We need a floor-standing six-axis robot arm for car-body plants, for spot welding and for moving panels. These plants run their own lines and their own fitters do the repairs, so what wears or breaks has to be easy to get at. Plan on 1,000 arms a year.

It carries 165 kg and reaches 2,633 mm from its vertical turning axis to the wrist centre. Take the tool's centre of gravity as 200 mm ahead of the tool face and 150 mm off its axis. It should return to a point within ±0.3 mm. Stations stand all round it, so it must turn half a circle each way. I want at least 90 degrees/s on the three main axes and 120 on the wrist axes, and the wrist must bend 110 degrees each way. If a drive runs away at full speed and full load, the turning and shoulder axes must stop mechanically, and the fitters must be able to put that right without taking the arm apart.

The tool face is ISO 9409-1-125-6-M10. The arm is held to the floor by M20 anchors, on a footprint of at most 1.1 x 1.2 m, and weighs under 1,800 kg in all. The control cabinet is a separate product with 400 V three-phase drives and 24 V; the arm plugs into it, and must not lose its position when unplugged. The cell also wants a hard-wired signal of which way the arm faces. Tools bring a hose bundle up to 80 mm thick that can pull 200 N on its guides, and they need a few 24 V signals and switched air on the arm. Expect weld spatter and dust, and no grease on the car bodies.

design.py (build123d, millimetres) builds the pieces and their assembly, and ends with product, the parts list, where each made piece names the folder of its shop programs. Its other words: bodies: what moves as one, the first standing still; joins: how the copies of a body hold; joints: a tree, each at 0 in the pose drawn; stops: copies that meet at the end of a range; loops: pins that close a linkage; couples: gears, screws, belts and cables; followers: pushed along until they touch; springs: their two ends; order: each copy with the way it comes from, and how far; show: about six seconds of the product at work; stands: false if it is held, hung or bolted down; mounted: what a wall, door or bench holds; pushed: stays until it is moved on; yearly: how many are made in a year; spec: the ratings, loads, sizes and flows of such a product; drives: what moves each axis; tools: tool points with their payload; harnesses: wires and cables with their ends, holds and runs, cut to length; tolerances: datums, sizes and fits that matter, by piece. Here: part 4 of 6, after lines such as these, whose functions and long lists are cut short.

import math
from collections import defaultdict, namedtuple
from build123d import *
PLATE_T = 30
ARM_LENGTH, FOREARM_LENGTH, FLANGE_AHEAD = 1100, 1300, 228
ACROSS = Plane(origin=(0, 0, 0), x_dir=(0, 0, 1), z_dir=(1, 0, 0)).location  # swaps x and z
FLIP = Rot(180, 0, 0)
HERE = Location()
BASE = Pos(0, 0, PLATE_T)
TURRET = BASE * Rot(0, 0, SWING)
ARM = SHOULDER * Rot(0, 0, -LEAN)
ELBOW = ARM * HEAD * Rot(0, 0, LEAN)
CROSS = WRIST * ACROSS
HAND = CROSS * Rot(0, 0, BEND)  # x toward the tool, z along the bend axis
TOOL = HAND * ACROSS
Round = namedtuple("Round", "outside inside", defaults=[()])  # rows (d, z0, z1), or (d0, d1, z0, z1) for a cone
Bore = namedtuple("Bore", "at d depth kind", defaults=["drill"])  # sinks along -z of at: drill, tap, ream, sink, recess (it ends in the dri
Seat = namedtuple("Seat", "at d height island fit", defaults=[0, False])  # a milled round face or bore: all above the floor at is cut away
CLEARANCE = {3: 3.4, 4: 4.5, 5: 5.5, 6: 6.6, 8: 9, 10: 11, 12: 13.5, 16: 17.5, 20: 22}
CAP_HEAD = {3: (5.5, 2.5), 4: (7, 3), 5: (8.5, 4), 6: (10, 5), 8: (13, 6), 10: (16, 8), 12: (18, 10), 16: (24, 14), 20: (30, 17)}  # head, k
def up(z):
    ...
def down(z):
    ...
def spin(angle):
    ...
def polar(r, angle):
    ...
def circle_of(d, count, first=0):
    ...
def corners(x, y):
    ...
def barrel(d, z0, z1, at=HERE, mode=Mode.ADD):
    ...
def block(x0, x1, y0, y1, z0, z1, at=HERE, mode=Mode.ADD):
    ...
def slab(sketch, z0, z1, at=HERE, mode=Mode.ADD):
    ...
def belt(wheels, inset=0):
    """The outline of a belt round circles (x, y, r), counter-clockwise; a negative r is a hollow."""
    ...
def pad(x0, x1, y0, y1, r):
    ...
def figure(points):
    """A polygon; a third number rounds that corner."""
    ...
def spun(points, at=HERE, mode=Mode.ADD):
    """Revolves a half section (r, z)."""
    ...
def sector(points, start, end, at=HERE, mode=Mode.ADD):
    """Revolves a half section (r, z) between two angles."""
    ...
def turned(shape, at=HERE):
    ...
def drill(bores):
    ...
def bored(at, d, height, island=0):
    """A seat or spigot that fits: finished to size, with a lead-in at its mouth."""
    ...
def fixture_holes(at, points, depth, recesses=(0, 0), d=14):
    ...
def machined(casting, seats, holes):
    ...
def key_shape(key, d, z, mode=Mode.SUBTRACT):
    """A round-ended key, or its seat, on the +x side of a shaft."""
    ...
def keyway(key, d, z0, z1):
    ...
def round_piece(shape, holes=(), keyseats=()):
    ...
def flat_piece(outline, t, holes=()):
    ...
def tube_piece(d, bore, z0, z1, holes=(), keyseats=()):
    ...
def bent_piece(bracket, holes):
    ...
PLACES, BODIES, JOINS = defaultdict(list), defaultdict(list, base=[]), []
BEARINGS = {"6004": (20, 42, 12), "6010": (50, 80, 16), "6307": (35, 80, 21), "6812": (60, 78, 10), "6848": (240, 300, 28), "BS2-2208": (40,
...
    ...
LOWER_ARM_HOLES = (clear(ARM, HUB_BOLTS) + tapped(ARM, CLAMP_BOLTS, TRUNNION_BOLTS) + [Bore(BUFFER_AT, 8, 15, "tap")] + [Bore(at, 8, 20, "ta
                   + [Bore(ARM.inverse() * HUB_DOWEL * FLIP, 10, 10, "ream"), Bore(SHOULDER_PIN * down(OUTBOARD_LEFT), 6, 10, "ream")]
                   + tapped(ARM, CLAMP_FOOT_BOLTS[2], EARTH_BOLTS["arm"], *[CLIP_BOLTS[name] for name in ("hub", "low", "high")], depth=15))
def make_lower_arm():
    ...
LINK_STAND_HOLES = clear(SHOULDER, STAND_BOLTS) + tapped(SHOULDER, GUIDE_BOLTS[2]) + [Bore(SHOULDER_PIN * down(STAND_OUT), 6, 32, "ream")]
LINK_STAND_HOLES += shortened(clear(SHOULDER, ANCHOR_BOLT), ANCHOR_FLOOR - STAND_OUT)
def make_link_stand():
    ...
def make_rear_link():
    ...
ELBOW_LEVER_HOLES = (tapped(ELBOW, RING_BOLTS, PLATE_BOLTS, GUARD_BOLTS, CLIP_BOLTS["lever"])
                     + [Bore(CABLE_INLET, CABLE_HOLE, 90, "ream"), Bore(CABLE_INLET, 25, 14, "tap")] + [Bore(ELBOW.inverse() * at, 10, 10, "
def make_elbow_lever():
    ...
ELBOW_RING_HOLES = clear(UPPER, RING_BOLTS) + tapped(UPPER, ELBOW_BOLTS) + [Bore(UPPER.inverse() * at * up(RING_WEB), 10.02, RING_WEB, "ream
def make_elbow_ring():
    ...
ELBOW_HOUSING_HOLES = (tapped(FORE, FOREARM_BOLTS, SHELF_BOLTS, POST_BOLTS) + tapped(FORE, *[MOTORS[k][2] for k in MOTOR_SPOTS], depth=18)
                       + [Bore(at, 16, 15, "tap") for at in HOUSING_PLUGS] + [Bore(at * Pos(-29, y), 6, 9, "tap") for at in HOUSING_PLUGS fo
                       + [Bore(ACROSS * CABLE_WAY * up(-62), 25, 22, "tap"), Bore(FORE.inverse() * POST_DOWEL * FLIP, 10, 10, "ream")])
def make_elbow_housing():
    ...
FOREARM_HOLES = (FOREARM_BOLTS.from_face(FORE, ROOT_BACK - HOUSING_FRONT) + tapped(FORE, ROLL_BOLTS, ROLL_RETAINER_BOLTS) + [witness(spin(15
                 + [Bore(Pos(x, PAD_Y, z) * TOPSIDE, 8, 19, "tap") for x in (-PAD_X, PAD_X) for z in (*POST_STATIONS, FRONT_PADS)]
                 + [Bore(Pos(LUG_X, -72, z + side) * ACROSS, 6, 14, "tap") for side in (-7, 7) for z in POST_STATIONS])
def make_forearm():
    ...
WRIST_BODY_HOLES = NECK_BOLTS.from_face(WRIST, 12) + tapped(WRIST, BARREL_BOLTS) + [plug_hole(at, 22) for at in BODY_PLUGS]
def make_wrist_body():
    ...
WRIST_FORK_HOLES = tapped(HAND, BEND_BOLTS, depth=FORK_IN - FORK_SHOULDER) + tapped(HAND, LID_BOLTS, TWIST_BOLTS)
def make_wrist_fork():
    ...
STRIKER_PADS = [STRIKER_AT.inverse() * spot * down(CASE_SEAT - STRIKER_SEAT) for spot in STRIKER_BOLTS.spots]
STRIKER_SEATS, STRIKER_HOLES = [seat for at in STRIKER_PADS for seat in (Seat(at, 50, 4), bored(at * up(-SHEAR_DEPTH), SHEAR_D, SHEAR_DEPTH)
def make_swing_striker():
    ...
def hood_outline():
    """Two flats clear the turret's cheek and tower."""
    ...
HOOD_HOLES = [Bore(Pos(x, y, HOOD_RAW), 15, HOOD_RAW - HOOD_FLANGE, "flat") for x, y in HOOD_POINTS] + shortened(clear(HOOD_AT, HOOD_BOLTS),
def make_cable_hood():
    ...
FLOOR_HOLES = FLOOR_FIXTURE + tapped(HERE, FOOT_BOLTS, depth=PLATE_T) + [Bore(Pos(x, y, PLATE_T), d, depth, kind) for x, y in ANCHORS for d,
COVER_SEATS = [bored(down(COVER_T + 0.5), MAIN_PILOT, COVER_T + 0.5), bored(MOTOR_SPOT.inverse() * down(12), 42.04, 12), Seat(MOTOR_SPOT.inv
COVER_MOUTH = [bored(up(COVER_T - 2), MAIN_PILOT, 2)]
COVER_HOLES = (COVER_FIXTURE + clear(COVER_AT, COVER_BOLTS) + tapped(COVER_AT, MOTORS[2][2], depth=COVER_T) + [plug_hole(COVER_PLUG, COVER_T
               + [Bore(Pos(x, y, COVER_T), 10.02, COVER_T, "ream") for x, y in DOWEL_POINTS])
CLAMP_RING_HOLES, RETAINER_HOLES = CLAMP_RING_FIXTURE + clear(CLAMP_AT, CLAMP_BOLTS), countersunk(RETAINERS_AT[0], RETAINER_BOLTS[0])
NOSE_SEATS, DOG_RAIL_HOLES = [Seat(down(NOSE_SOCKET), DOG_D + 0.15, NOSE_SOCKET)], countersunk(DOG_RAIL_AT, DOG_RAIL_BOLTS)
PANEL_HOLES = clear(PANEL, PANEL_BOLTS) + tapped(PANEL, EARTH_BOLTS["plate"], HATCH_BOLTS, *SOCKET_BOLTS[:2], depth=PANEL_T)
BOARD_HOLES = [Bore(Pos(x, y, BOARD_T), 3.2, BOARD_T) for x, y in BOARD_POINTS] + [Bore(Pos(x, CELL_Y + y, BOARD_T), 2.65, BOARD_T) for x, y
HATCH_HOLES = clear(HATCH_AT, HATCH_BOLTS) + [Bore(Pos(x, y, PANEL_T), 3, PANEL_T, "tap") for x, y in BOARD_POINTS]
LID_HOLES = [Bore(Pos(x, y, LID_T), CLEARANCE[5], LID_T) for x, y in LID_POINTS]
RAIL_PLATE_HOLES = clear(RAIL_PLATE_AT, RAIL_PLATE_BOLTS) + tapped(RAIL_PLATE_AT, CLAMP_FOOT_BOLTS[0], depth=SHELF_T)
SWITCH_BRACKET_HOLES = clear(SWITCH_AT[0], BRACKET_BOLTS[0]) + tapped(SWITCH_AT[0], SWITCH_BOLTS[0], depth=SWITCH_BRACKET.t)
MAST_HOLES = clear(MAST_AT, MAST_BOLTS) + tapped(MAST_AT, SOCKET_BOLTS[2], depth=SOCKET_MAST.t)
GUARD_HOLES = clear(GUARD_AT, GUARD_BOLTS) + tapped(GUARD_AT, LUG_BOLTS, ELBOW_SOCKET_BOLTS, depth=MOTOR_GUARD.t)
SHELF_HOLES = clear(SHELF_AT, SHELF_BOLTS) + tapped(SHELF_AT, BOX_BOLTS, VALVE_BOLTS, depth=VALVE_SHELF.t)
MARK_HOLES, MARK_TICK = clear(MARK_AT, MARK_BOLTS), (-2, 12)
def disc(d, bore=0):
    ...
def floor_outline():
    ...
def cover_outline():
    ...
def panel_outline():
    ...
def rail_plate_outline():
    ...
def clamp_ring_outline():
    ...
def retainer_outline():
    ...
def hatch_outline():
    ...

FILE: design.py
def shoulder_gasket_outline():
    with BuildSketch() as outline:
        add(belt(GEAR_ROOM, -GASKET_WIDTH))
        with Locations(MOTOR_SPOT * Pos(*COVER_POINTS[2])):
            Circle(9)
            Circle(CLEARANCE[8] / 2, mode=Mode.SUBTRACT)
        add(belt(GEAR_ROOM), mode=Mode.SUBTRACT)
    return outline.sketch


def washer_outline():
    return disc(WASHER_D, CLEARANCE[8])


def sign_outline():
    return pad(-55, 55, -19, 19, 3)


def mark_outline():
    return pad(-12, 12, -24, 24, 3)


def nose_outline():
    half = [(NOSE_NOTCH / 2, DOG_RAIL_T + 1), (NOSE_NOTCH / 2, 0), (NOSE_W / 2, 0), (NOSE_W / 2, NOSE_H)]
    return figure([(x, y - DOG_RISE) for x, y in half] + [(-x, y - DOG_RISE) for x, y in half[::-1]])


def stop_rail_outline():
    """It ends 2 mm short of each abutment."""
    end = [(spin(DOG_TRAVEL) * Pos(x, DOG_HALF - 2)).position for x in (200, 400)]
    with BuildSketch() as outline:
        Circle(DOG_RAIL_R + DOG_RAIL_W / 2)
        Circle(DOG_RAIL_R - DOG_RAIL_W / 2, mode=Mode.SUBTRACT)
        Polygon(*[(p.X, -p.Y) for p in end], *[(p.X, p.Y) for p in end[::-1]], align=None, mode=Mode.INTERSECT)
    return outline.sketch


def stop_pad_outline():
    return pad(1 - NOSE_W / 2, NOSE_W / 2 - 1, DOG_RAIL_T + 2 - DOG_RISE, NOSE_H - DOG_RISE - 1, 3)


def elbow_shim_outline():
    return disc(268, JOURNAL_D + 0.6)


def hood_gasket_outline():
    with BuildSketch() as outline:
        add(hood_outline())
        Circle(52, mode=Mode.SUBTRACT)
        with Locations(*HOOD_POINTS):
            Circle(CLEARANCE[6] / 2, mode=Mode.SUBTRACT)
    return outline.sketch


DOG_HOLES = [Bore(Pos(DOG_D / 2, 0) * ACROSS, 3, (DOG_D - DOG_BORE) / 2 + 1)]  # a vent for brazing


def make_stop_dog():
    return tube_piece(DOG_D, DOG_BORE, -DOG_END, DOG_END, DOG_HOLES)


def make_stop_nose():
    return machined(flat_piece(nose_outline(), NOSE_T), NOSE_SEATS, [])


def make_stop_rail():
    return flat_piece(stop_rail_outline(), DOG_RAIL_T, DOG_RAIL_HOLES)


def make_stop_pad():
    return flat_piece(stop_pad_outline(), STOP_PAD_T)


def make_stop_cover():
    low, top, outside = WINDOW_LOW - WINDOW_LAP, WINDOW_TOP + WINDOW_LAP, WINDOW_R + WINDOW_COVER_T
    with BuildPart() as piece:
        sector([(WINDOW_R, low), (outside, low), (outside, top), (WINDOW_R, top)], 0, WINDOW_SWEEP)
        drill([Bore(spin(angle) * Pos(outside + 1, 0, z) * ACROSS, CLEARANCE[5], 5) for angle, z in WINDOW_SCREWS])
    return piece.part


def make_elbow_shim():
    return flat_piece(elbow_shim_outline(), SHIM)


def make_hood_gasket():
    return flat_piece(hood_gasket_outline(), HOOD_GASKET_T)


def make_floor_plate():
    return flat_piece(floor_outline(), PLATE_T, FLOOR_HOLES)


def make_shoulder_cover():
    return machined(flat_piece(cover_outline(), COVER_T), COVER_SEATS + COVER_MOUTH, COVER_HOLES)


def make_bearing_clamp_ring():
    return flat_piece(clamp_ring_outline(), CLAMP_T, CLAMP_RING_HOLES)


def make_link_retainer():
    return flat_piece(retainer_outline(), RETAINER_T, RETAINER_HOLES)


def make_shoulder_gasket():
    return flat_piece(shoulder_gasket_outline(), COVER_GASKET_T)


def make_battery_hatch():
    return flat_piece(hatch_outline(), PANEL_T, HATCH_HOLES)


def make_connector_plate():
    return flat_piece(panel_outline(), PANEL_T, PANEL_HOLES)


def make_battery_board():
    return flat_piece(figure(corners(BOARD_W / 2, BOARD_H / 2)), BOARD_T, BOARD_HOLES)


def make_gear_case_lid():
    return flat_piece(belt(LID_WHEELS), LID_T, LID_HOLES)


def make_gear_case_gasket():
    return flat_piece(gasket_outline(), GASKET_T)


def gasket_outline():
    with BuildSketch() as outline:
        add(belt(LID_WHEELS))
        add(belt([(0, 0, 48), (LAYSHAFT.position.X, 0, 42)]), mode=Mode.SUBTRACT)
        with Locations(*LID_POINTS):
            Circle(CLEARANCE[5] / 2, mode=Mode.SUBTRACT)
    return outline.sketch


def make_rail_plate():
    return flat_piece(rail_plate_outline(), SHELF_T, RAIL_PLATE_HOLES)


def make_warning_plate():
    return flat_piece(sign_outline(), 1)  # etched: "Before a motor comes off: tool off, hand hanging down, arm slung from a crane. Open the balancer only in a press."


def make_zero_mark():
    with BuildPart() as piece:
        add(flat_piece(mark_outline(), 3, MARK_HOLES))
        block(*MARK_TICK, -0.1, 0.1, 2.7, 3, mode=Mode.SUBTRACT)
    return piece.part


def make_switch_bracket():
    return bent_piece(SWITCH_BRACKET, SWITCH_BRACKET_HOLES)


def make_socket_mast():
    return bent_piece(SOCKET_MAST, MAST_HOLES)


def make_motor_guard():
    return bent_piece(MOTOR_GUARD, GUARD_HOLES)


def make_valve_shelf():
    return bent_piece(VALVE_SHELF, SHELF_HOLES)


def make_zone_cam():
    w, h = CAM_WINDOW
    with BuildPart() as piece:
        revolve(Plane.XZ * figure([(CAM_R, CAM_LOW), (CAM_R + CAM_T, CAM_LOW), (CAM_R + CAM_T, CAM_TOP), (CAM_R, CAM_TOP)]), Axis.Z, CAM_SWEEP)
        for angle in CAM_WINDOWS:
            slab(pad(-h / 2, h / 2, -w / 2, w / 2, 6), -5, 8, spin(angle) * Pos(CAM_R, 0, CAM_WINDOW_Z) * ACROSS, Mode.SUBTRACT)
        for angle, side in ((0, 1), (CAM_SWEEP, -1)):  # ramps for the switches' rollers
            slab(figure([(0, CAM_LOW), (side * CAM_RAMP[0], CAM_LOW), (0, CAM_LOW + CAM_RAMP[1])]), CAM_R - 5, CAM_R + 8, spin(angle) * Plane.YZ.location, Mode.SUBTRACT)
        drill([Bore(spin(angle) * Pos(CAM_R + 5, 0, CAM_SCREW_Z) * ACROSS, 6, 8) for angle in CAM_SCREWS])
    return piece.part


# ================================================================ balancer, shafts and rails
HEAD_BACK = -30
FOOT_FACE, SPIGOT_D = CAN_FLOOR + CAN_SPIGOT, CAN_BORE - 1.3
HEAD_SEATS = [bored(up(CAN_TOP), 210, CAN_SPIGOT, SPIGOT_D), *[seat for way in (HERE, FLIP) for seat in (Seat(ACROSS * way * up(-1), 37, CAN_D / 2 + 1), bored(ACROSS * way * up(49), 39, 21))]]
HEAD_HOLES = [Bore(Pos(x, y, CAN_TOP), 12, 22, "tap") for x, y in TIE_POINTS]
FOOT_SEATS = [bored(down(FOOT_FACE), 210, CAN_SPIGOT, SPIGOT_D), Seat(down(CAN_FLOOR + NEST_STEP), NEST_D, NEST_STEP),
              bored(down(CAN_END + 0.5), 39, CAN_END + 0.5 - CAN_FLOOR - NEST_STEP), bored(up(CAN_END - 7), 45, 7)]
FOOT_HOLES = [Bore(Pos(x, y) * down(FOOT_FACE), CLEARANCE[12], CAN_END - FOOT_FACE) for x, y in TIE_POINTS]
ROD_HOLES = [Bore(down(ROD_TOP), 20, 43, "tap"), Bore(up(ROD_END), 20, 38, "tap")]
POST_HOLES = [Bore(down(0), 8, 18, "tap"), Bore(up(POST_TOP - PAD_Y), 8, 18, "tap")]
STOP_BUFFER_HOLES = [Bore(down(0), 8, 14, "tap")]
PIVOT_PIN_HOLES = tapped(PIN_AT["turret"], PIN_BOLTS["turret"])
ANCHOR_PIN_HOLES = [Bore(up(ANCHOR_END), CLEARANCE[16], ANCHOR_END - ANCHOR_FLOOR - 2)]
ANCHOR_CAP_HOLES = tapped(ANCHOR_CAP_AT, ANCHOR_BOLT, depth=CAP_END - CAP_FLOOR) + [Bore(Pos(25, 0, CAP_END - 10) * ACROSS, 8, 12, "tap")]  # a rod in its side holds the cap, through the arm's open foot
TRUNNION_PIN_HOLES = clear(ARM * TRUNNION, TRUNNION_BOLTS)
CENTRE_GEAR_FIXTURE = fixture_holes(up(CENTRE_GEAR.z1), circle_of(320, 4), CENTRE_GEAR.z1 - CENTRE_GEAR.z0)
CENTRE_GEAR_HOLES, LIGHTENING_D, LIGHTENING_POINTS = CENTRE_GEAR_FIXTURE + clear(TURRET, CENTRE_BOLTS), 66, circle_of(275, 8, 22.5)
ROLL_DRUM_HOLES = ROLL_BOLTS.from_face(ROLL_AT, 46) + [plug_hole(at, 27) for at in ROLL_PLUGS]
MOTOR_PLATE_HOLES = clear(ELBOW, PLATE_BOLTS) + tapped(ELBOW, MOTORS[3][2], depth=PLATE_FLOOR - LEVER_LEFT)
STEADY_HOLES = [Bore(at, 5, 6, "tap") for at in STEADY_SPOTS]
BEND_COVER_HOLES = DOME_BOLTS.clear(HAND, 10)
FLANGE_HOLES = clear(TOOL, FLANGE_BOLTS) + tapped(TOOL, DISC_BOLTS, depth=16) + [Bore(TOOL_DOWEL * up(FLANGE_AHEAD), 10, 16, "ream"), witness(spin(-90) * Pos(80, 0, TWIST_FACE + 4) * ACROSS)]
DISC_FIXTURE = fixture_holes(up(246), circle_of(125, 2, 30), 18)
DISC_HOLES = DISC_FIXTURE + clear(TOOL, DISC_BOLTS) + [Bore(TOOL_DOWEL * up(246), 10.02, 18, "ream")]
SWING_KEYSEATS, CROSS_KEYSEATS = [(KEY_10, MAIN_SHAFT, 564)], [(KEY_6, 20, z) for z in CROSS_KEYS]


def can_block(z0, z1):
    with BuildPart() as piece:
        slab(figure(corners(CAN_D / 2, CAN_BLOCK / 2)), z0, z1)
    return piece.part


def shaft_ends(shaft):
    """Points (r, z) of the lead-in at each end."""
    r, (drop, length) = shaft.d / 2, SHAFT_LEAD
    return [[(r - drop, shaft.z0), (r, shaft.z0 + length)], [(r, shaft.z1 - length), (r - drop, shaft.z1)]]


def drive_shaft(shaft, holes=()):
    with BuildPart() as piece:
        spun([(shaft.bore / 2, shaft.z0), *sum(shaft_ends(shaft), []), (shaft.bore / 2, shaft.z1)])
        for key, z in shaft.keys:
            key_shape(key, shaft.d, z)
        for d, z0, z1 in shaft.seats:
            barrel(d, z0, z1, mode=Mode.SUBTRACT)
        for d, z0, z1 in shaft.grooves:
            slab(disc(shaft.d + 1, d), z0, z1, mode=Mode.SUBTRACT)
        drill(holes)
    return piece.part


def mitred_rail(length):
    with BuildPart() as piece:
        slab(disc(RAIL_D, RAIL_BORE), -RAIL_D, length, ACROSS)
        block(-60, 0, -60, 60, -30, 30, spin(45), Mode.SUBTRACT)
    return piece.part


def make_balancer_head():
    return machined(can_block(HEAD_BACK, CAN_TOP + CAN_SPIGOT), HEAD_SEATS, HEAD_HOLES)


def make_balancer_foot():
    return machined(can_block(CAN_FLOOR, CAN_END), FOOT_SEATS, FOOT_HOLES)


def make_balancer_can():
    return tube_piece(CAN_D, CAN_BORE, CAN_TOP, FOOT_FACE)


def make_balancer_rod():
    return tube_piece(ROD_D, 0, ROD_TOP, ROD_END, ROD_HOLES)


def make_balancer_piston():
    return round_piece(PISTON)


def coil_spring(coil):
    return tube_piece(coil.d, coil.d - 2 * coil.wire, 0, SPRING_FITTED)  # hot-coiled, peened and preset, with closed and ground ends


def make_balancer_spring():
    return coil_spring(OUTER_SPRING)


def make_balancer_inner_spring():
    return coil_spring(INNER_SPRING)


def make_trunnion_pin():
    return round_piece(TRUNNION_PIN, TRUNNION_PIN_HOLES)


def make_trunnion_sleeve():
    return round_piece(TRUNNION_SLEEVE)


def make_stop_buffer():
    return tube_piece(BUFFER_D, 0, 0, BUFFER_H, STOP_BUFFER_HOLES)


def make_motor_plate():
    return round_piece(MOTOR_PLATE, MOTOR_PLATE_HOLES)


def make_cable_liner():
    return round_piece(CABLE_LINER)


def make_anchor_pin():
    return round_piece(ANCHOR_PIN, ANCHOR_PIN_HOLES)


def make_anchor_cap():
    return round_piece(ANCHOR_CAP, ANCHOR_CAP_HOLES)


def make_pivot_pin():
    return round_piece(PIVOT_PIN, PIVOT_PIN_HOLES)


def make_pivot_spacer():
    return round_piece(PIVOT_SPACER)


def make_pivot_end_plate():
    return round_piece(PIVOT_END_PLATE)


def make_shear_bush():
    return round_piece(SHEAR_BUSH)


def make_steady_bush():
    return round_piece(STEADY_BUSH)


def make_mitre_spacer():
    return round_piece(MITRE_SPACER)


def make_cable_sleeve():
    return round_piece(SLEEVE)


def make_pinion_cartridge():
    return round_piece(PINION_CARTRIDGE)


def make_end_washer():
    return flat_piece(washer_outline(), WASHER_T)


def make_guard_tube():
    return round_piece(GUARD_TUBE)


def make_roll_shaft():
    return drive_shaft(SHAFTS[4])


def make_bend_shaft():
    return drive_shaft(SHAFTS[5], STEADY_HOLES)


def make_twist_shaft():
    return drive_shaft(SHAFTS[6])


def make_roll_drum():
    return round_piece(ROLL_DRUM, ROLL_DRUM_HOLES)


def make_neck_spacer():
    return round_piece(NECK_SPACER)


def make_bend_cover():
    return round_piece(BEND_COVER, BEND_COVER_HOLES)


def make_cross_cartridge():
    return round_piece(CROSS_CARTRIDGE)


def make_cross_shaft():
    return round_piece(CROSS_SHAFT, keyseats=CROSS_KEYSEATS)


def make_idler_pin():
    return round_piece(IDLER_PIN)


def make_output_flange():
    return round_piece(OUTPUT_FLANGE, FLANGE_HOLES)


def make_tool_disc():
    return round_piece(TOOL_DISC, DISC_HOLES)


def make_rail_post():
    return tube_piece(POST_D, 0, 0, POST_TOP - PAD_Y, POST_HOLES)


def make_cross_rail():
    return mitred_rail(RAIL_ACROSS)


def make_side_rail():
    return mitred_rail(RAIL_ALONG)


def make_arm_rail():
    return tube_piece(RAIL_D, RAIL_BORE, 0, ARM_RAIL_LENGTH)


def make_swing_pinion():
    return gear_piece(SWING_PINION, keyseats=SWING_KEYSEATS)


def make_shoulder_wheel():
    return gear_piece(SHOULDER_WHEEL)


def make_shoulder_pinion():
    return gear_piece(SHOULDER_PINION)


def make_roll_wheel():
    return gear_piece(ROLL_WHEEL)


def make_bend_wheel():
    return gear_piece(BEND_WHEEL)


def make_twist_wheel():
    return gear_piece(TWIST_WHEEL)


def make_end_pinion():
    return gear_piece(END_PINION)


def make_middle_pinion():
    return gear_piece(MIDDLE_PINION)


def make_drive_gear():
    return gear_piece(DRIVE_GEAR)


def make_idler_gear():
    return gear_piece(IDLER_GEAR)


def make_driven_gear():
    return gear_piece(DRIVEN_GEAR)


def make_centre_gear():
    gear = CENTRE_GEAR
    with BuildPart() as piece:
        slab(disc(gear.blank.outside[0][0], gear.blank.inside[0][0]), gear.z0, gear.z1)
        drill(CENTRE_GEAR_HOLES + [Bore(Pos(x, y, gear.z1), LIGHTENING_D, gear.z1 - gear.z0) for x, y in LIGHTENING_POINTS])
        slab(tooth_ring(gear.module, gear.teeth), gear.z0, gear.z1, mode=Mode.SUBTRACT)
    return piece.part


def keyed_sleeve(shape, key):
    with BuildPart() as piece:
        turned(shape)
        keyway(key, *shape.inside[0])
    return piece.part


def make_motor_coupling():
    return keyed_sleeve(COUPLING, KEY_10)


# ================================================================ bought units and standard parts
Servo = namedtuple("Servo", "square corner length pilot bolts bolt flange shaft cap")
MAIN = Servo(MAIN_SQUARE, 230, MAIN_LENGTH, [(MAIN_PILOT, 0, 1), (112, 1, 3), (MAIN_PILOT, 3, 4)], MAIN_BOLTS, 12, 18, (MAIN_SHAFT, 6, 36, KEY_10), (108, 30))
SMALL = Servo(SMALL_SQUARE, 166, SMALL_LENGTH, [(SMALL_PILOT, 0, 1.6), (107, 1.6, 4.4), (SMALL_PILOT, 4.4, 6)], SMALL_BOLTS, 8, 12, (SMALL_SHAFT, 21, 70, KEY_8), (72, 24))
BRAKE_LENGTH = 44
MAIN_POWER, MAIN_SIGNAL = Pos(0, -104, -72) * Rot(90, 0, 0), Pos(0, -66, -212) * Rot(90, 0, 0)  # mouths of the M23 and M12 sockets
SMALL_POWER, SMALL_SIGNAL = Pos(0, 52) * down(-SMALL_LENGTH - 18), Pos(0, 18) * down(-SMALL_LENGTH - 36)


def servo_section(servo):
    """A square frame with its corners relieved for the flange bolts."""
    with BuildSketch() as outline:
        Rectangle(servo.square, servo.square)
        Circle(servo.corner / 2 - 6, mode=Mode.INTERSECT)
        with Locations(*servo.bolts):
            Circle(servo.bolt + 1.5, mode=Mode.SUBTRACT)
    return outline.sketch

def servo_stator(servo):
    back = BRAKE_LENGTH - servo.length
    with BuildPart() as piece:
        slab(figure(corners(servo.square / 2, servo.square / 2)), -servo.flange, 0)
        barrel(servo.corner, -servo.flange, 0, mode=Mode.INTERSECT)
        slab(servo_section(servo), back, -servo.flange)
        turned(Round(servo.pilot))
        barrel(servo.square / 2 + 1, back, -servo.flange, mode=Mode.SUBTRACT)
        barrel(servo.shaft[0] + 8.2, back, 10, mode=Mode.SUBTRACT)
        drill([Bore(Pos(*point), CLEARANCE[servo.bolt], servo.flange) for point in servo.bolts])
        for x, y in [point for k in (1, 2, 3) for point in corners(servo.square * (0.1 + 0.06 * k), servo.square / 2)]:  # ribs
            block(x - 2, x + 2, y - 3, y + 3, back, -servo.flange - 8, mode=Mode.SUBTRACT)
        block(servo.square / 2 - 1, servo.square / 2 + 0.6, -22, 22, -servo.flange - 62, -servo.flange - 6)  # rating plate
        if servo is MAIN:
            block(-22, 22, -22, 22, -17, -10, MAIN_POWER)
            barrel(26, -10, 0, MAIN_POWER)
    return piece.part


def servo_rotor(servo):
    d, shoulder, end, key = servo.shaft
    back = BRAKE_LENGTH - servo.length
    with BuildPart() as piece:
        turned(Round([(20, -servo.length - 12, back - 14), (servo.square / 2 + 10, back - 14, back - 8), (20, back - 8, back + 4), (servo.square / 2, back + 4, -servo.flange - 4),
                      (d + 8, -servo.flange - 4, shoulder), (d, shoulder, end)]))
        key_shape(key, d, (shoulder + end) / 2, Mode.ADD)
        drill([Bore(up(end), 8, 20)])
    return piece.part


def servo_brake(servo):
    back = BRAKE_LENGTH - servo.length
    with BuildPart() as piece:
        slab(servo_section(servo), -servo.length, back)
        barrel(servo.square / 2 + 14, back - 14.3, back - 7.7, mode=Mode.SUBTRACT)
        barrel(20.2, -servo.length, back, mode=Mode.SUBTRACT)
        for point in circle_of(0.8 * servo.square, 4, 45):  # heads of the end cover's screws
            barrel(9, -servo.length - 3, -servo.length, Pos(*point))
        if servo is SMALL:
            barrel(24, -18, 0, SMALL_POWER)
    return piece.part


def servo_encoder(servo):
    d, height = servo.cap
    with BuildPart() as piece:
        spun([(0, -servo.length - height), (d / 2, -servo.length - height, 4), (d / 2, -servo.length), (11, -servo.length), (11, -servo.length - 13), (0, -servo.length - 13)])
        barrel(14, -14, 0, MAIN_SIGNAL if servo is MAIN else SMALL_SIGNAL)
    return piece.part


def bearing_ring(size, outer):
    """The outer ring takes the rolling elements with it; both rings are a light press fit."""
    bore, d, width = BEARINGS[size]
    land, depth, play = (2 * bore + d) / 6, (d - bore) / 16, 0.03 * outer
    back = d / 2 + 0.006 if outer else bore / 2 - 0.006
    raceway = [(land + play, 0), (land + play, 0.25 * width), (land + play - depth, 0.4 * width)]
    with BuildPart() as piece:
        spun([(back, 0), *raceway, *[(r, width - z) for r, z in raceway[::-1]], (back, width)])
    return piece.part


def needle_cup(size):
    bore, d, width = NEEDLES[size]
    return round_piece(Round([(d + 0.05, 0, width)], [(bore + 0.04, 0, width)]))


def hexagon(flats):
    with BuildSketch() as outline:
        RegularPolygon(flats / 2, 6, major_radius=False)
    return outline.sketch


def make_screw(kind, d, length):
    head, key = CAP_HEAD[d]
    rim, low_key = (16.8, 10) if d == 16 else (1.12 * d, key - 1)  # ISO 10642
    shank = [(0, -length), (d / 2 - 0.6, -length), (d / 2, 0.6 - length)]
    heads = {"Cap screw": [(d / 2, 0), (head / 2, 0), (head / 2, 0.9 * d), (head / 2 - 0.1 * d, d), (0, d)], "Hex bolt": [(d / 2, 0), (0, 0)],
             "Button screw": [(d / 2, 0), (0.95 * d, 0), (0.9 * d, 0.22 * d), (0.45 * d, 0.55 * d), (0, 0.55 * d)], "Countersunk screw": [(d / 2, d / 2 - rim), (rim, 0), (0, 0)]}
    top = heads[kind][-1][1]
    with BuildPart() as piece:
        spun(shank + heads[kind])
        if kind == "Hex bolt":
            slab(hexagon(1.5 * d), 0, 0.625 * d)
        else:
            slab(hexagon(key if kind == "Cap screw" else low_key), top - 0.45 * d, top, mode=Mode.SUBTRACT)
    return piece.part


def make_grub(d, length, key):
    with BuildPart() as piece:
        turned(Round([(d, -length, 0)]))
        slab(hexagon(key), -length / 2, 0, mode=Mode.SUBTRACT)
    return piece.part


def make_lock_nut():
    with BuildPart() as piece:
        slab(hexagon(18), 0, 10.8)
        turned(Round([(17, 10, 14.4)]))
        barrel(12, 0, 15, mode=Mode.SUBTRACT)
    return piece.part


def make_key(key):
    with BuildPart() as piece:
        key_shape(key, 0, 0, Mode.ADD)
    return piece.part


def make_wear_ring_half():
    with BuildPart() as piece:
        barrel(WEAR_GROOVE[0] + 5, 0, 9.7)
        barrel(WEAR_GROOVE[0], 0, 9.7, mode=Mode.SUBTRACT)
        split(bisect_by=Plane.YZ.offset(0.5))
    return piece.part


def make_o_ring(bore, cord):
    with BuildPart() as piece:
        Torus((bore + cord) / 2, cord / 2)
    return piece.part


def make_seal(d, outer, width):
    r, h = d / 2, (outer - d) / 2
    ring = [(0.93, 0), (1, 0.1), (1, 0.9), (0.93, 1), (0.76, 1), (0.72, 0.28)]
    lip = [(0.3, 0.28), (0.36, 0.8), (0.3, 0.95), (0.23, 0.95), (0, 0.72), (0.2, 0.28), (0.22, 0)]
    with BuildPart() as piece:
        spun([(r + a * h, b * width) for a, b in ring] + [(r + a * width, b * width) for a, b in lip])
    return piece.part


def make_circlip(groove, width, t):
    with BuildPart() as piece:
        slab(disc(groove + 2 * width, groove), 0, t)
        block(-groove, 0, -1.5, 1.5, 0, t, mode=Mode.SUBTRACT)
        drill([Bore(Pos(-(groove + width) / 2 + 0.3, y, t), width / 2, t) for y in (-3.2, 3.2)])
    return piece.part


def make_bore_circlip():
    with BuildPart() as piece:
        slab(disc(44.5, 37), 0, 1.75)
        block(-30, 0, -4, 4, 0, 1.75, mode=Mode.SUBTRACT)
        drill([Bore(Pos(-19, y, 1.75), 2, 1.75) for y in (-6.5, 6.5)])
    return piece.part


CARRIER_DOWEL_HOLE = Bore(CARRIER_DOWEL * up(90), 10.02, 12)
ELBOW_CASE_THREADS = tapped(REDUCER_3, MARK_BOLTS) + [plug_hole(at, 14) for at in ELBOW_PLUGS] + RIM_HOLES
SHOULDER_CASE_THREADS = [plug_hole(at, 14) for at in SHOULDER_PLUGS]


def make_shoulder_reducer_case():
    return round_piece(MAIN_CASE, clear(REDUCER_2, SHOULDER_BOLTS) + SHOULDER_CASE_THREADS + [Bore(at, 8, 50) for at in SHOULDER_PLUGS])


def make_elbow_reducer_case():
    return round_piece(ELBOW_CASE, clear(REDUCER_3, ELBOW_BOLTS) + ELBOW_CASE_THREADS + [Bore(REDUCER_3.inverse() * MARK_AT * up(3), 56, 3), *[Bore(at, 6, 50) for at in ELBOW_PLUGS]])


def make_standoff():
    with BuildPart() as piece:
        slab(hexagon(5.5), 0, STANDOFF)
        barrel(3, -6, 0)
        drill([Bore(up(STANDOFF), 3, 7)])
    return piece.part


def make_rod_end_housing():
    with BuildPart() as piece:
        turned(Round([(20, ROD_END - 30, ROD_END), (50, ROD_END, ROD_END + 14), (24, ROD_END + 14, EYE_UPRIGHT - 32)]))
        slab(disc(84, 52.06), -12.5, 12.5, up(EYE_UPRIGHT) * ACROSS)
    return piece.part


def make_socket(pitch, cut):
    with BuildPart() as piece:
        slab(pad(-21.5, 21.5, -pitch / 2 - 5, pitch / 2 + 5, 4), 0, 4)
        slab(pad(-21, 21, -cut / 2 - 4, cut / 2 + 4, 5), 4, 29)
        slab(pad(-18, 18, -cut / 2, cut / 2, 3), 20, 29, mode=Mode.SUBTRACT)
        barrel(8, -25, 25, up(14) * ACROSS)  # locking pins
        slab(pad(-17, 17, 2 - cut / 2, cut / 2 - 2, 3), -8, 0)
        drill([Bore(Pos(x, y, 4), CLEARANCE[4], 4) for x, y in corners(16, pitch / 2)])
    return piece.part


def make_user_socket():
    """Two levers latch its hood, whose entry is blanked until a tool's cable is fitted."""
    half = SIGNAL_SOCKET[1] / 2 + 4
    with BuildPart() as piece:
        add(make_socket(*SIGNAL_SOCKET))
        slab(pad(-19, 19, 2 - half, half - 2, 3), 19, 31)
        loft([up(z) * pad(-w, w, -length, length, 6) for z, w, length in ((31, 21.5, half), (50, 18, half - 4))])
        slab(hexagon(29), 50, 56, Pos(0, 10))
        spun([(0, 56), (12, 56), (12, 66, 4), (6, 66), (6, 63), (0, 63)], Pos(0, 10))
        for side in (1, -1):
            for x in (-24.5, 22):
                slab(belt([(14, side * 22, 7), (26, side * 56, 4.5), (37, side * 17, 5)][::-side]), x, x + 2.5, ACROSS * FLIP)
            barrel(8, -23, 23, Pos(0, side * 56, 26) * ACROSS)
            for y, z in ((22, 14), (17, 37)):
                barrel(6, -28, 28, Pos(0, side * y, z) * ACROSS)
    return piece.part


def make_elbow_socket():
    with BuildPart() as piece:
        slab(pad(-50, 50, -26, 26, 5), 0, 5)
        slab(pad(-37, 37, -22, 22, 5), 5, ELBOW_SOCKET_TOP)
        slab(hexagon(29), -20, 0, ELBOW_SOCKET_ENTRY)
        drill(clear(ELBOW_SOCKET_AT, ELBOW_SOCKET_BOLTS))
    return piece.part


def make_limit_switch():
    """x up from the bracket's foot: case, lid, turning head and angled gland."""
    with BuildPart() as piece:
        slab(pad(0, 60, -18, 18, 4), -24, 0)
        slab(pad(5, 46, -15, 6, 3), -27, -24)
        slab(pad(58, SWITCH_PIVOT + 12, -13, 13, 6), -24, -1)
        barrel(20, -27, 8, Pos(SWITCH_PIVOT, 0))
        barrel(16, -16, 0, up(-15) * ACROSS)
        barrel(12, -20, 0, SWITCH_OUTLET)
        barrel(8.1, -12, 8, Pos(SWITCH_PIVOT, 0), Mode.SUBTRACT)
        drill(clear(SWITCH_AT[0], SWITCH_BOLTS[0]))
    return piece.part


def make_limit_switch_lever():
    """Shaft, offset lever and roller; z points to the swing axis."""
    track = SWITCH_R - CAM_R
    with BuildPart() as piece:
        barrel(8, -12, 10)
        barrel(17, 9, 22)
        slab(figure([(0, 15), (7, 15), (SWITCH_LEVER - 8, 36), (SWITCH_LEVER, 36), (SWITCH_LEVER, 42), (SWITCH_LEVER - 10, 42), (5, 21), (0, 21)]), -6, 6, Plane.XZ.location)
        barrel(13, 35, 43, Pos(SWITCH_LEVER, 0))
        barrel(SWITCH_ROLLER, 43, track + 2, Pos(SWITCH_LEVER, 0))
    return piece.part


CLAMP_THREADS = tapped(CLAMPS_AT[0], PINCH_BOLTS[0], depth=11) + tapped(CLAMPS_AT[1], GUIDE_BOLTS[0]) + tapped(CLAMPS_AT[3], GUIDE_BOLTS[1])


def make_tube_clamp():
    with BuildPart() as piece:
        slab(pad(-41, 41, -32, 32, 8), 0, 12)
        block(-26, 26, -12.5, 12.5, 12, 82)
        barrel(48, -26, 26, up(CLAMP_RISE) * ACROSS)
        barrel(RAIL_D, -30, 30, up(CLAMP_RISE) * ACROSS, Mode.SUBTRACT)
        block(-30, 30, -1.5, 1.5, CLAMP_RISE, 90, mode=Mode.SUBTRACT)
        drill(clear(CLAMPS_AT[0], CLAMP_FOOT_BOLTS[0], PINCH_BOLTS[0]) + CLAMP_THREADS)
    return piece.part


def hose_ring(at):
    """A split ring with its hinge and its catch."""
    spun([(RING_BORE / 2, -15, 12), (RING_D / 2, -15, 7), (RING_D / 2, 15, 7), (RING_BORE / 2, 15, 12)], at)
    for angle in (55, -55):
        barrel(22, -12, 12, at * Pos(*polar(RING_D / 2 - 3 - 6 * (angle < 0), angle)))


def make_guide_ring():
    with BuildPart() as piece:
        hose_ring(up(RING_RISE) * ACROSS)
        slab(pad(-36, 36, -30, 30, 8), 0, 8)
        block(-13, 13, -28, 28, 8, 24)
        drill(clear(RINGS_AT[0], GUIDE_BOLTS[0]))
    return piece.part


def make_guide_ring_with_lug():
    with BuildPart() as piece:
        hose_ring(up(15))
        slab(pad(62, 100, -28, 28, 6), 0, 8)
        drill(clear(LUG_RING_AT, LUG_BOLTS))
    return piece.part


BOX_SOCKET, VALVE_SOCKET = Pos(0, -54, 32) * Rot(90, 0, 0), Pos(0, 36, 36) * TOPSIDE


def make_junction_box():
    with BuildPart() as piece:
        slab(pad(-54, 54, -40, 40, 8), 58, 70)
        fillet(piece.edges().group_by(Axis.Z)[-1], 3)
        slab(pad(-33, 33, -34, 24, 4), 66, 70, mode=Mode.SUBTRACT)  # the lid's sunk field, between two rows of screws
        slab(pad(-52, 52, -52, 52, 5), 0, 8)
        slab(pad(-52, 52, -39, 39, 8), 8, 58)
        for at in [Pos(x, y) for x in (-43, 43) for y in (-27, 0, 27)]:
            barrel(9, 70, 73, at)
            slab(hexagon(4), 70.5, 73, at, Mode.SUBTRACT)
        slab(pad(-12, 12, 28, 44, 3), 52, 74)  # catch
        for x in (-30, -22, -14, 14, 22, 30):  # ribs beside the socket
            slab(figure([(-38, 8), (-38, 56), (-41, 56), (-49, 8)]), x - 1.5, x + 1.5, Plane.YZ.location)
        for y in (-18, 18):  # spare entries
            slab(hexagon(19), -57, -52, Pos(0, y, 36) * ACROSS)
        barrel(14, -15, 0, BOX_SOCKET)
        slab(hexagon(18), -15, -10, BOX_SOCKET)
        drill(clear(BOX_AT, BOX_BOLTS))
    return piece.part


def make_valve_block():
    with BuildPart() as piece:
        slab(pad(-52, 52, -36, 36, 4), 0, 8)
        slab(pad(-48, 48, -34, 24, 3), 8, 42)  # manifold
        for y in (-25, -5, 15):  # three valves, each with its coil, hand override and push-in port
            slab(pad(-46, 46, y - 7, y + 7, 2), 42, 58)
            slab(pad(-26, 26, y - 8.5, y + 8.5, 2), 42, 61)
            slab(pad(-48, -29, y - 9, y + 9, 3), 44, 66)
            barrel(6, 58, 63, Pos(37, y))
            turned(Round([(14, 47, 55), (11, 55, 59)], [(8, 47, 59)]), Pos(0, y, 27) * ACROSS)
        barrel(22, 30, 140, Pos(22, 0, 30) * Plane.XZ.location)
        slab(pad(2, 42, -86, -42, 6), 11, 48)  # regulator with its fluted knob and gauge
        spun([(0, 48), (17, 48), (13, 56), (15, 56), (14, 74, 3), (0, 74)], Pos(22, -64))
        for x, y in circle_of(32, 10):
            barrel(5, 59, 74, Pos(22 + x, y - 64), Mode.SUBTRACT)
        spun([(0, 42), (6, 42), (6, 45), (15, 45), (15, 56), (13, 56), (13, 54), (0, 54)], Pos(0, -64, 30) * ACROSS)
        slab(pad(5, 39, -128, -92, 5), 13, 46)  # pressure switch and filter
        slab(pad(11, 33, -121, -99, 3), 46, 56)
        barrel(6, 56, 58, Pos(22, -110))
        spun([(0, 132), (17, 132), (17, 140), (15, 140), (14, 162, 9), (4, 162), (4, 168), (0, 168)], Pos(22, 0, 30) * Plane.XZ.location)
        barrel(14, -14, 0, VALVE_SOCKET)
        drill(clear(VALVE_AT, VALVE_BOLTS) + [EXHAUST_PORT])
    return piece.part


def make_diamond_pin():
    """It times a link on a reducer's carrier; its head is relieved toward the axis, so that the spigot alone centres."""
    with BuildPart() as piece:
        slab(figure([(4, 0), (1, 5.5), (-1, 5.5), (-4, 0), (-1, -5.5), (1, -5.5)]), 0, 10)
        barrel(9.9, 0, 10, mode=Mode.INTERSECT)
        barrel(10.01, 10, 20)
    return piece.part


def make_silencer():
    with BuildPart() as piece:
        spun([(0, -10), (6, -10), (6, 0), (10, 0), (10, 6), (19, 6, 2), (19, 30), (17, 30), (17, 34), (19, 34), (19, 56, 4), (0, 56)])
        slab(hexagon(22), 0, 6)
    return piece.part


def make_buffer():
    with BuildPart() as piece:
        extrude(pad(-25, 25, -27, 27, 5), 22, taper=8)
        barrel(8, -10, 0)
    return piece.part


def make_cable_gland(d, bore):
    with BuildPart() as piece:
        spun([(0, -8), (d / 2, -8), (d / 2, 24, 3), (0, 24)])
        for z0, z1 in ((0, 5), (9, 19)):
            slab(hexagon(d + 4), z0, z1)
        barrel(bore, -8, 24, mode=Mode.SUBTRACT)
    return piece.part


def clip_eye(d):
    return Pos(d / 2 + 11, 0, d / 2 + 2.5) * Rot(-90, 0, 0)


def make_p_clip(d):
    with BuildPart() as piece:
        block(-7, d / 2 + 11, -7.5, 7.5, 0, 2)
        slab(disc(d + 4.6, d), -7.5, 7.5, clip_eye(d))
        drill([Bore(up(2), 6.4, 2)])
    return piece.part

def placed(name, piece):
    return [place * piece for place in PLACES[name]]


if __name__ == "__main__":
    assembly = Compound(children=[
        *placed("Floor plate", make_floor_plate()),  # Floor plate
        *placed("Base", make_base()),  # Base
        *placed("Turret", make_turret()),  # Turret
        *placed("Cable sleeve", make_cable_sleeve()),  # Cable sleeve
        *placed("Centre gear", make_centre_gear()),  # Centre gear
        *placed("Pinion cartridge", make_pinion_cartridge()),  # Pinion cartridge
        *placed("Swing pinion", make_swing_pinion()),  # Swing pinion
        *placed("Motor coupling", make_motor_coupling()),  # Motor coupling
        *placed("Zone cam", make_zone_cam()),  # Zone cam
        *placed("Swing striker", make_swing_striker()),  # Swing striker
        *placed("Stop dog", make_stop_dog()),  # Stop dog
        *placed("Stop nose", make_stop_nose()),  # Stop nose
        *placed("Stop rail", make_stop_rail()),  # Stop rail
        *placed("Stop pad", make_stop_pad()),  # Stop pad
        *placed("Stop cover", make_stop_cover()),  # Stop cover
        *placed("Cable hood", make_cable_hood()),  # Cable hood
        *placed("Hood gasket", make_hood_gasket()),  # Hood gasket
        *placed("Lower arm", make_lower_arm()),  # Lower arm
        *placed("Stop buffer", make_stop_buffer()),  # Stop buffer
        *placed("Shoulder cover", make_shoulder_cover()),  # Shoulder cover
        *placed("Shoulder gasket", make_shoulder_gasket()),  # Shoulder gasket
        *placed("Shoulder wheel", make_shoulder_wheel()),  # Shoulder wheel
        *placed("Shoulder pinion", make_shoulder_pinion()),  # Shoulder pinion
        *placed("End washer", make_end_washer()),  # End washer
        *placed("Link stand", make_link_stand()),  # Link stand
        *placed("Rear link", make_rear_link()),  # Rear link
        *placed("Anchor pin", make_anchor_pin()),  # Anchor pin
        *placed("Anchor cap", make_anchor_cap()),  # Anchor cap
        *placed("Shear bush", make_shear_bush()),  # Shear bush
        *placed("Pivot pin", make_pivot_pin()),  # Pivot pin
        *placed("Pivot spacer", make_pivot_spacer()),  # Pivot spacer
        *placed("Pivot end plate", make_pivot_end_plate()),  # Pivot end plate
        *placed("Link retainer", make_link_retainer()),  # Link retainer
        *placed("Balancer head", make_balancer_head()),  # Balancer head
        *placed("Balancer can", make_balancer_can()),  # Balancer can
        *placed("Balancer foot", make_balancer_foot()),  # Balancer foot
        *placed("Balancer rod", make_balancer_rod()),  # Balancer rod
        *placed("Balancer piston", make_balancer_piston()),  # Balancer piston
        *placed("Balancer spring", make_balancer_spring()),  # Balancer spring
        *placed("Balancer inner spring", make_balancer_inner_spring()),  # Balancer inner spring
        *placed("Rod end housing", make_rod_end_housing()),  # Rod end housing
        *placed("Trunnion pin", make_trunnion_pin()),  # Trunnion pin
        *placed("Trunnion sleeve", make_trunnion_sleeve()),  # Trunnion sleeve
        *placed("Elbow lever", make_elbow_lever()),  # Elbow lever
        *placed("Elbow ring", make_elbow_ring()),  # Elbow ring
        *placed("Elbow shim", make_elbow_shim()),  # Elbow shim
        *placed("Elbow housing", make_elbow_housing()),  # Elbow housing
        *placed("Bearing clamp ring", make_bearing_clamp_ring()),  # Bearing clamp ring
        *placed("Guard tube", make_guard_tube()),  # Guard tube
        *placed("Motor plate", make_motor_plate()),  # Motor plate
        *placed("Cable liner", make_cable_liner()),  # Cable liner
        *placed("Forearm", make_forearm()),  # Forearm
        *placed("Roll drum", make_roll_drum()),  # Roll drum
        *placed("Roll shaft", make_roll_shaft()),  # Roll shaft
        *placed("Roll wheel", make_roll_wheel()),  # Roll wheel
        *placed("End pinion", make_end_pinion()),  # End pinion
        *placed("Bend shaft", make_bend_shaft()),  # Bend shaft
        *placed("Bend wheel", make_bend_wheel()),  # Bend wheel
        *placed("Middle pinion", make_middle_pinion()),  # Middle pinion
        *placed("Twist shaft", make_twist_shaft()),  # Twist shaft
        *placed("Twist wheel", make_twist_wheel()),  # Twist wheel
        *placed("Steady bush", make_steady_bush()),  # Steady bush
        *placed("Wrist body", make_wrist_body()),  # Wrist body
        *placed("Wrist fork", make_wrist_fork()),  # Wrist fork
        *placed("Neck spacer", make_neck_spacer()),  # Neck spacer
        *placed("Mitre spacer", make_mitre_spacer()),  # Mitre spacer
        *placed("Bend cover", make_bend_cover()),  # Bend cover
        *placed("Large mitre gear", make_large_mitre_gear()),  # Large mitre gear
        *placed("Small mitre gear", make_small_mitre_gear()),  # Small mitre gear
        *placed("Cross cartridge", make_cross_cartridge()),  # Cross cartridge
        *placed("Cross shaft", make_cross_shaft()),  # Cross shaft
        *placed("Drive gear", make_drive_gear()),  # Drive gear
        *placed("Driven gear", make_driven_gear()),  # Driven gear
        *placed("Idler gear", make_idler_gear()),  # Idler gear
        *placed("Idler pin", make_idler_pin()),  # Idler pin
        *placed("Gear case gasket", make_gear_case_gasket()),  # Gear case gasket
        *placed("Gear case lid", make_gear_case_lid()),  # Gear case lid
        *placed("Output flange", make_output_flange()),  # Output flange
        *placed("Tool disc", make_tool_disc()),  # Tool disc
        *placed("Connector plate", make_connector_plate()),  # Connector plate
        *placed("Battery board", make_battery_board()),  # Battery board
        *placed("Battery hatch", make_battery_hatch()),  # Battery hatch
        *placed("Socket mast", make_socket_mast()),  # Socket mast
        *placed("Switch bracket", make_switch_bracket()),  # Switch bracket
        *placed("Limit switch", make_limit_switch()),  # Limit switch
        *placed("Limit switch lever", make_limit_switch_lever()),  # Limit switch lever
        *placed("Rail post", make_rail_post()),  # Rail post
        *placed("Rail plate", make_rail_plate()),  # Rail plate
        *placed("Cross rail", make_cross_rail()),  # Cross rail
        *placed("Side rail", make_side_rail()),  # Side rail
        *placed("Arm rail", make_arm_rail()),  # Arm rail
        *placed("Tube clamp", make_tube_clamp()),  # Tube clamp
        *placed("Guide ring", make_guide_ring()),  # Guide ring
        *placed("Motor guard", make_motor_guard()),  # Motor guard
        *placed("Guide ring with lug", make_guide_ring_with_lug()),  # Guide ring with lug
        *placed("Valve shelf", make_valve_shelf()),  # Valve shelf
        *placed("Junction box", make_junction_box()),  # Junction box
        *placed("Valve block", make_valve_block()),  # Valve block
        *placed("Diamond pin", make_diamond_pin()),  # Diamond pin
        *placed("Silencer", make_silencer()),  # Silencer
        *placed("Buffer", make_buffer()),  # Buffer
        *placed("Warning plate", make_warning_plate()),  # Warning plate
        *placed("Zero mark", make_zero_mark()),  # Zero mark
        *placed("Cable gland", make_cable_gland(25, 16.5)),  # Cable gland
        *placed("Hood gland", make_cable_gland(32, 24.6)),  # Hood gland
        *placed("Bend reducer carrier", round_piece(BEND_CARRIER, clear(CROSS, BARREL_BOLTS))),  # Bend reducer carrier
        *placed("Bend reducer case", round_piece(BEND_CASE, clear(HAND, BEND_BOLTS) + tapped(HAND, DOME_BOLTS) + [Bore(HAND.inverse() * spot * up(64), 18, 6) for spot in BARREL_BOLTS.spots])),  # Bend reducer case
        *placed("Bend reducer input", round_piece(BEND_INPUT, keyseats=[(KEY_4, 35, -51)])),  # Bend reducer input
        *placed("Bend reducer seal", round_piece(BEND_SEAL)),  # Bend reducer seal
        *placed("Elbow reducer carrier", round_piece(ELBOW_CARRIER, clear(REDUCER_3, POST_BOLTS) + [Bore(CABLE_WAY * up(90), CABLE_HOLE, 90), CARRIER_DOWEL_HOLE])),  # Elbow reducer carrier
        *placed("Elbow reducer case", make_elbow_reducer_case()),  # Elbow reducer case
        *placed("Elbow reducer input", keyed_sleeve(ELBOW_INPUT, KEY_10)),  # Elbow reducer input
        *placed("Elbow reducer seal", round_piece(MAIN_SEAL)),  # Elbow reducer seal
        *placed("Elbow reducer back seal", round_piece(ELBOW_BACK_SEAL)),  # Elbow reducer back seal
        *placed("Main motor brake", servo_brake(MAIN)),  # Main motor brake
        *placed("Main motor encoder", servo_encoder(MAIN)),  # Main motor encoder
        *placed("Main motor rotor", servo_rotor(MAIN)),  # Main motor rotor
        *placed("Main motor stator", servo_stator(MAIN)),  # Main motor stator
        *placed("Roll reducer carrier", round_piece(ROLL_CARRIER, tapped(ROLL_AT, NECK_BOLTS))),  # Roll reducer carrier
        *placed("Roll reducer case", round_piece(ROLL_CASE, clear(ROLL_AT, ROLL_BOLTS) + [witness(Pos(0, 96, 74))])),  # Roll reducer case
        *placed("Roll reducer input", keyed_sleeve(ROLL_INPUT, LOW_KEY)),  # Roll reducer input
        *placed("Roll reducer seal", round_piece(ROLL_SEAL)),  # Roll reducer seal
        *placed("Shoulder reducer carrier", round_piece(MAIN_CARRIER, tapped(CARRIER_2, HUB_BOLTS) + [CARRIER_DOWEL_HOLE])),  # Shoulder reducer carrier
        *placed("Shoulder reducer case", make_shoulder_reducer_case()),  # Shoulder reducer case
        *placed("Shoulder reducer input", round_piece(SHOULDER_INPUT, keyseats=[(KEY_10, MAIN_SHAFT, 19)])),  # Shoulder reducer input
        *placed("Shoulder reducer seal", round_piece(MAIN_SEAL)),  # Shoulder reducer seal
        *placed("Swing reducer carrier", round_piece(SWING_CARRIER, tapped(BASE, DECK_BOLTS) + [Bore(DRAIN_PORT * FLIP, 10, 184)])),  # Swing reducer carrier
        *placed("Swing reducer case", round_piece(SWING_CASE, clear(TURRET, SWING_BOLTS) + STRIKER_BOLTS.from_face(TURRET, CASE_SEAT - STRIKER_SEAT) + [Bore(TURRET.inverse() * at, SHEAR_D, SHEAR_DEPTH, "flat") for at in STRIKER_BUSHES_AT])),  # Swing reducer case
        *placed("Swing reducer input", round_piece(SWING_INPUT, tapped(TURRET, CENTRE_BOLTS, depth=11))),  # Swing reducer input
        *placed("Twist reducer carrier", round_piece(TWIST_CARRIER, tapped(TOOL, FLANGE_BOLTS))),  # Twist reducer carrier
        *placed("Twist reducer case", round_piece(TWIST_CASE, clear(TOOL, TWIST_BOLTS))),  # Twist reducer case
        *placed("Twist reducer input", round_piece(TWIST_INPUT, keyseats=[(KEY_6, 20, 157)])),  # Twist reducer input
        *placed("Wrist motor brake", servo_brake(SMALL)),  # Wrist motor brake
        *placed("Wrist motor encoder", servo_encoder(SMALL)),  # Wrist motor encoder
        *placed("Wrist motor rotor", servo_rotor(SMALL)),  # Wrist motor rotor
        *placed("Wrist motor stator", servo_stator(SMALL)),  # Wrist motor stator
        *placed("Bearing BS2-2208 inner", bearing_ring("BS2-2208", outer=False)),  # Bearing BS2-2208 inner
        *placed("Bearing BS2-2208 outer", bearing_ring("BS2-2208", outer=True)),  # Bearing BS2-2208 outer
        *placed("Bearing 6004 inner", bearing_ring("6004", outer=False)),  # Bearing 6004 inner
        *placed("Bearing 6004 outer", bearing_ring("6004", outer=True)),  # Bearing 6004 outer
        *placed("Bearing 6010 inner", bearing_ring("6010", outer=False)),  # Bearing 6010 inner
        *placed("Bearing 6010 outer", bearing_ring("6010", outer=True)),  # Bearing 6010 outer
        *placed("Bearing 6307 inner", bearing_ring("6307", outer=False)),  # Bearing 6307 inner
        *placed("Bearing 6307 outer", bearing_ring("6307", outer=True)),  # Bearing 6307 outer
        *placed("Bearing 6812 inner", bearing_ring("6812", outer=False)),  # Bearing 6812 inner
        *placed("Bearing 6812 outer", bearing_ring("6812", outer=True)),  # Bearing 6812 outer
        *placed("Bearing 6848 inner", bearing_ring("6848", outer=False)),  # Bearing 6848 inner
        *placed("Bearing 6848 outer", bearing_ring("6848", outer=True)),  # Bearing 6848 outer
        *placed("Bearing RB25025 inner", bearing_ring("RB25025", outer=False)),  # Bearing RB25025 inner
        *placed("Bearing RB25025 outer", bearing_ring("RB25025", outer=True)),  # Bearing RB25025 outer
        *placed("Circlip 20", make_circlip(19, 3, 1.2)),  # Circlip 20
        *placed("Circlip 35", make_circlip(33, 3.9, 1.5)),  # Circlip 35
        *placed("Circlip 50", make_circlip(47, 5, 2)),  # Circlip 50
        *placed("Bore circlip", make_bore_circlip()),  # Bore circlip
        *placed("Dowel 10x20", round_piece(Round([(10, 0, 20)]))),  # Dowel 10x20
        *placed("Grease plug", make_grub(12, PLUG_DEPTH, 6)),  # Grease plug
        *placed("Drain plug", make_grub(16, 12, 8)),  # Drain plug
        *placed("Set screw", make_grub(5, 6, 2.5)),  # Set screw
        *placed("Grommet", round_piece(GROMMET)),  # Grommet
        *placed("Key 10x8x22", make_key(KEY_10)),  # Key 10x8x22
        *placed("Key 4x4x12", make_key(KEY_4)),  # Key 4x4x12
        *placed("Key 6x6x14", make_key(KEY_6)),  # Key 6x6x14
        *placed("Key 8x5x32", make_key(LOW_KEY)),  # Key 8x5x32
        *placed("Lock nut M12", make_lock_nut()),  # Lock nut M12
        *placed("Lock washer M6", tube_piece(11, 6.4, 0, 0.7)),  # Lock washer M6
        *placed("Needle bearing HK2012", needle_cup("HK2012")),  # Needle bearing HK2012
        *placed("Needle bearing HK2016", needle_cup("HK2016")),  # Needle bearing HK2016
        *placed("Needle bearing HK3520", needle_cup("HK3520")),  # Needle bearing HK3520
        *placed("O-ring 107x2", make_o_ring(107, 2)),  # O-ring 107x2
        *placed("O-ring 112x1.5", make_o_ring(112, 1.5)),  # O-ring 112x1.5
        *placed("O-ring 122x2", make_o_ring(122, 2)),  # O-ring 122x2
        *placed("O-ring 123x2", make_o_ring(123, 2)),  # O-ring 123x2
        *placed("O-ring 155x3", make_o_ring(155, 3)),  # O-ring 155x3
        *placed("O-ring 161x2", make_o_ring(161, 2)),  # O-ring 161x2
        *placed("O-ring 20x2", make_o_ring(20, 2)),  # O-ring 20x2
        *placed("O-ring 179x3", make_o_ring(179, 3)),  # O-ring 179x3
        *placed("O-ring 295x3", make_o_ring(295, 3)),  # O-ring 295x3
        *placed("O-ring 455x3", make_o_ring(455, 3)),  # O-ring 455x3
        *placed("O-ring 80x2", make_o_ring(80, 2)),  # O-ring 80x2
        *placed("P-clip 16", make_p_clip(16)),  # P-clip 16
        *placed("P-clip 20", make_p_clip(20)),  # P-clip 20
        *placed("P-clip 24", make_p_clip(24)),  # P-clip 24
        *placed("Plain bush", tube_piece(39.08, 35.06, 0, 20)),  # Plain bush
        *placed("Power socket", make_socket(*POWER_SOCKET)),  # Power socket
        *placed("Elbow socket", make_elbow_socket()),  # Elbow socket
        *placed("Rail plug", round_piece(RAIL_PLUG)),  # Rail plug
        *placed("Rod end inner ring", tube_piece(52, 40, -14, 14)),  # Rod end inner ring
        *placed("Seal 100x120x12", make_seal(100, 120, 12)),  # Seal 100x120x12
        *placed("Seal 20x26x4", make_seal(20, 26, 4)),  # Seal 20x26x4
        *placed("Seal 35x42x4", make_seal(35, 42, 4)),  # Seal 35x42x4
        *placed("Seal 35x45x7", make_seal(35, 45, 7)),  # Seal 35x45x7
        *placed("Seal 35x62x7", make_seal(35, 62, 7)),  # Seal 35x62x7
        *placed("Seal 40x55x8", make_seal(40, 55, 8)),  # Seal 40x55x8
        *placed("Seal 50x72x8", make_seal(50, 72, 8)),  # Seal 50x72x8
        *placed("Seal 50x80x8", make_seal(50, 80, 8)),  # Seal 50x80x8
        *placed("Seal 70x78x5", make_seal(70, 78, 5)),  # Seal 70x78x5
        *placed("Sealing cap", round_piece(Round([(42.08, 0, 7)], [(0, 0, 1.5), (38, 1.5, 7)]))),  # Sealing cap
        *placed("Shim 20x26", tube_piece(26, 20.1, 0, SHIM)),  # Shim 20x26
        *placed("Shim 35x45", tube_piece(45, 35.1, 0, SHIM)),  # Shim 35x45
        *placed("Wear ring half", make_wear_ring_half()),  # Wear ring half
        *placed("Signal socket", make_socket(*SIGNAL_SOCKET)),  # Signal socket
        *placed("User socket", make_user_socket()),  # User socket
        *placed("Standoff M3x10", make_standoff()),  # Standoff M3x10
        *placed("Stud M8x25", tube_piece(8, 0, -25, 0)),  # Stud M8x25
        *placed("Tie rod", tube_piece(12, 0, -TIE_LENGTH, 0)),  # Tie rod
        *placed("Washer M12", tube_piece(24, 13, 0, 2.5)),  # Washer M12
        *placed("Washer M20", tube_piece(37, 21, 0, 3)),  # Washer M20
        *placed("Button screw M5x12", make_screw("Button screw", 5, 12)),  # Button screw M5x12
        *placed("Cap screw M10x20", make_screw("Cap screw", 10, 20)),  # Cap screw M10x20
        *placed("Cap screw M10x30", make_screw("Cap screw", 10, 30)),  # Cap screw M10x30
        *placed("Cap screw M10x60", make_screw("Cap screw", 10, 60)),  # Cap screw M10x60
        *placed("Cap screw M10x90", make_screw("Cap screw", 10, 90)),  # Cap screw M10x90
        *placed("Cap screw M12x40", make_screw("Cap screw", 12, 40)),  # Cap screw M12x40
        *placed("Cap screw M12x35", make_screw("Cap screw", 12, 35)),  # Cap screw M12x35
        *placed("Cap screw M12x45", make_screw("Cap screw", 12, 45)),  # Cap screw M12x45
        *placed("Cap screw M12x70", make_screw("Cap screw", 12, 70)),  # Cap screw M12x70
        *placed("Cap screw M16x50", make_screw("Cap screw", 16, 50)),  # Cap screw M16x50
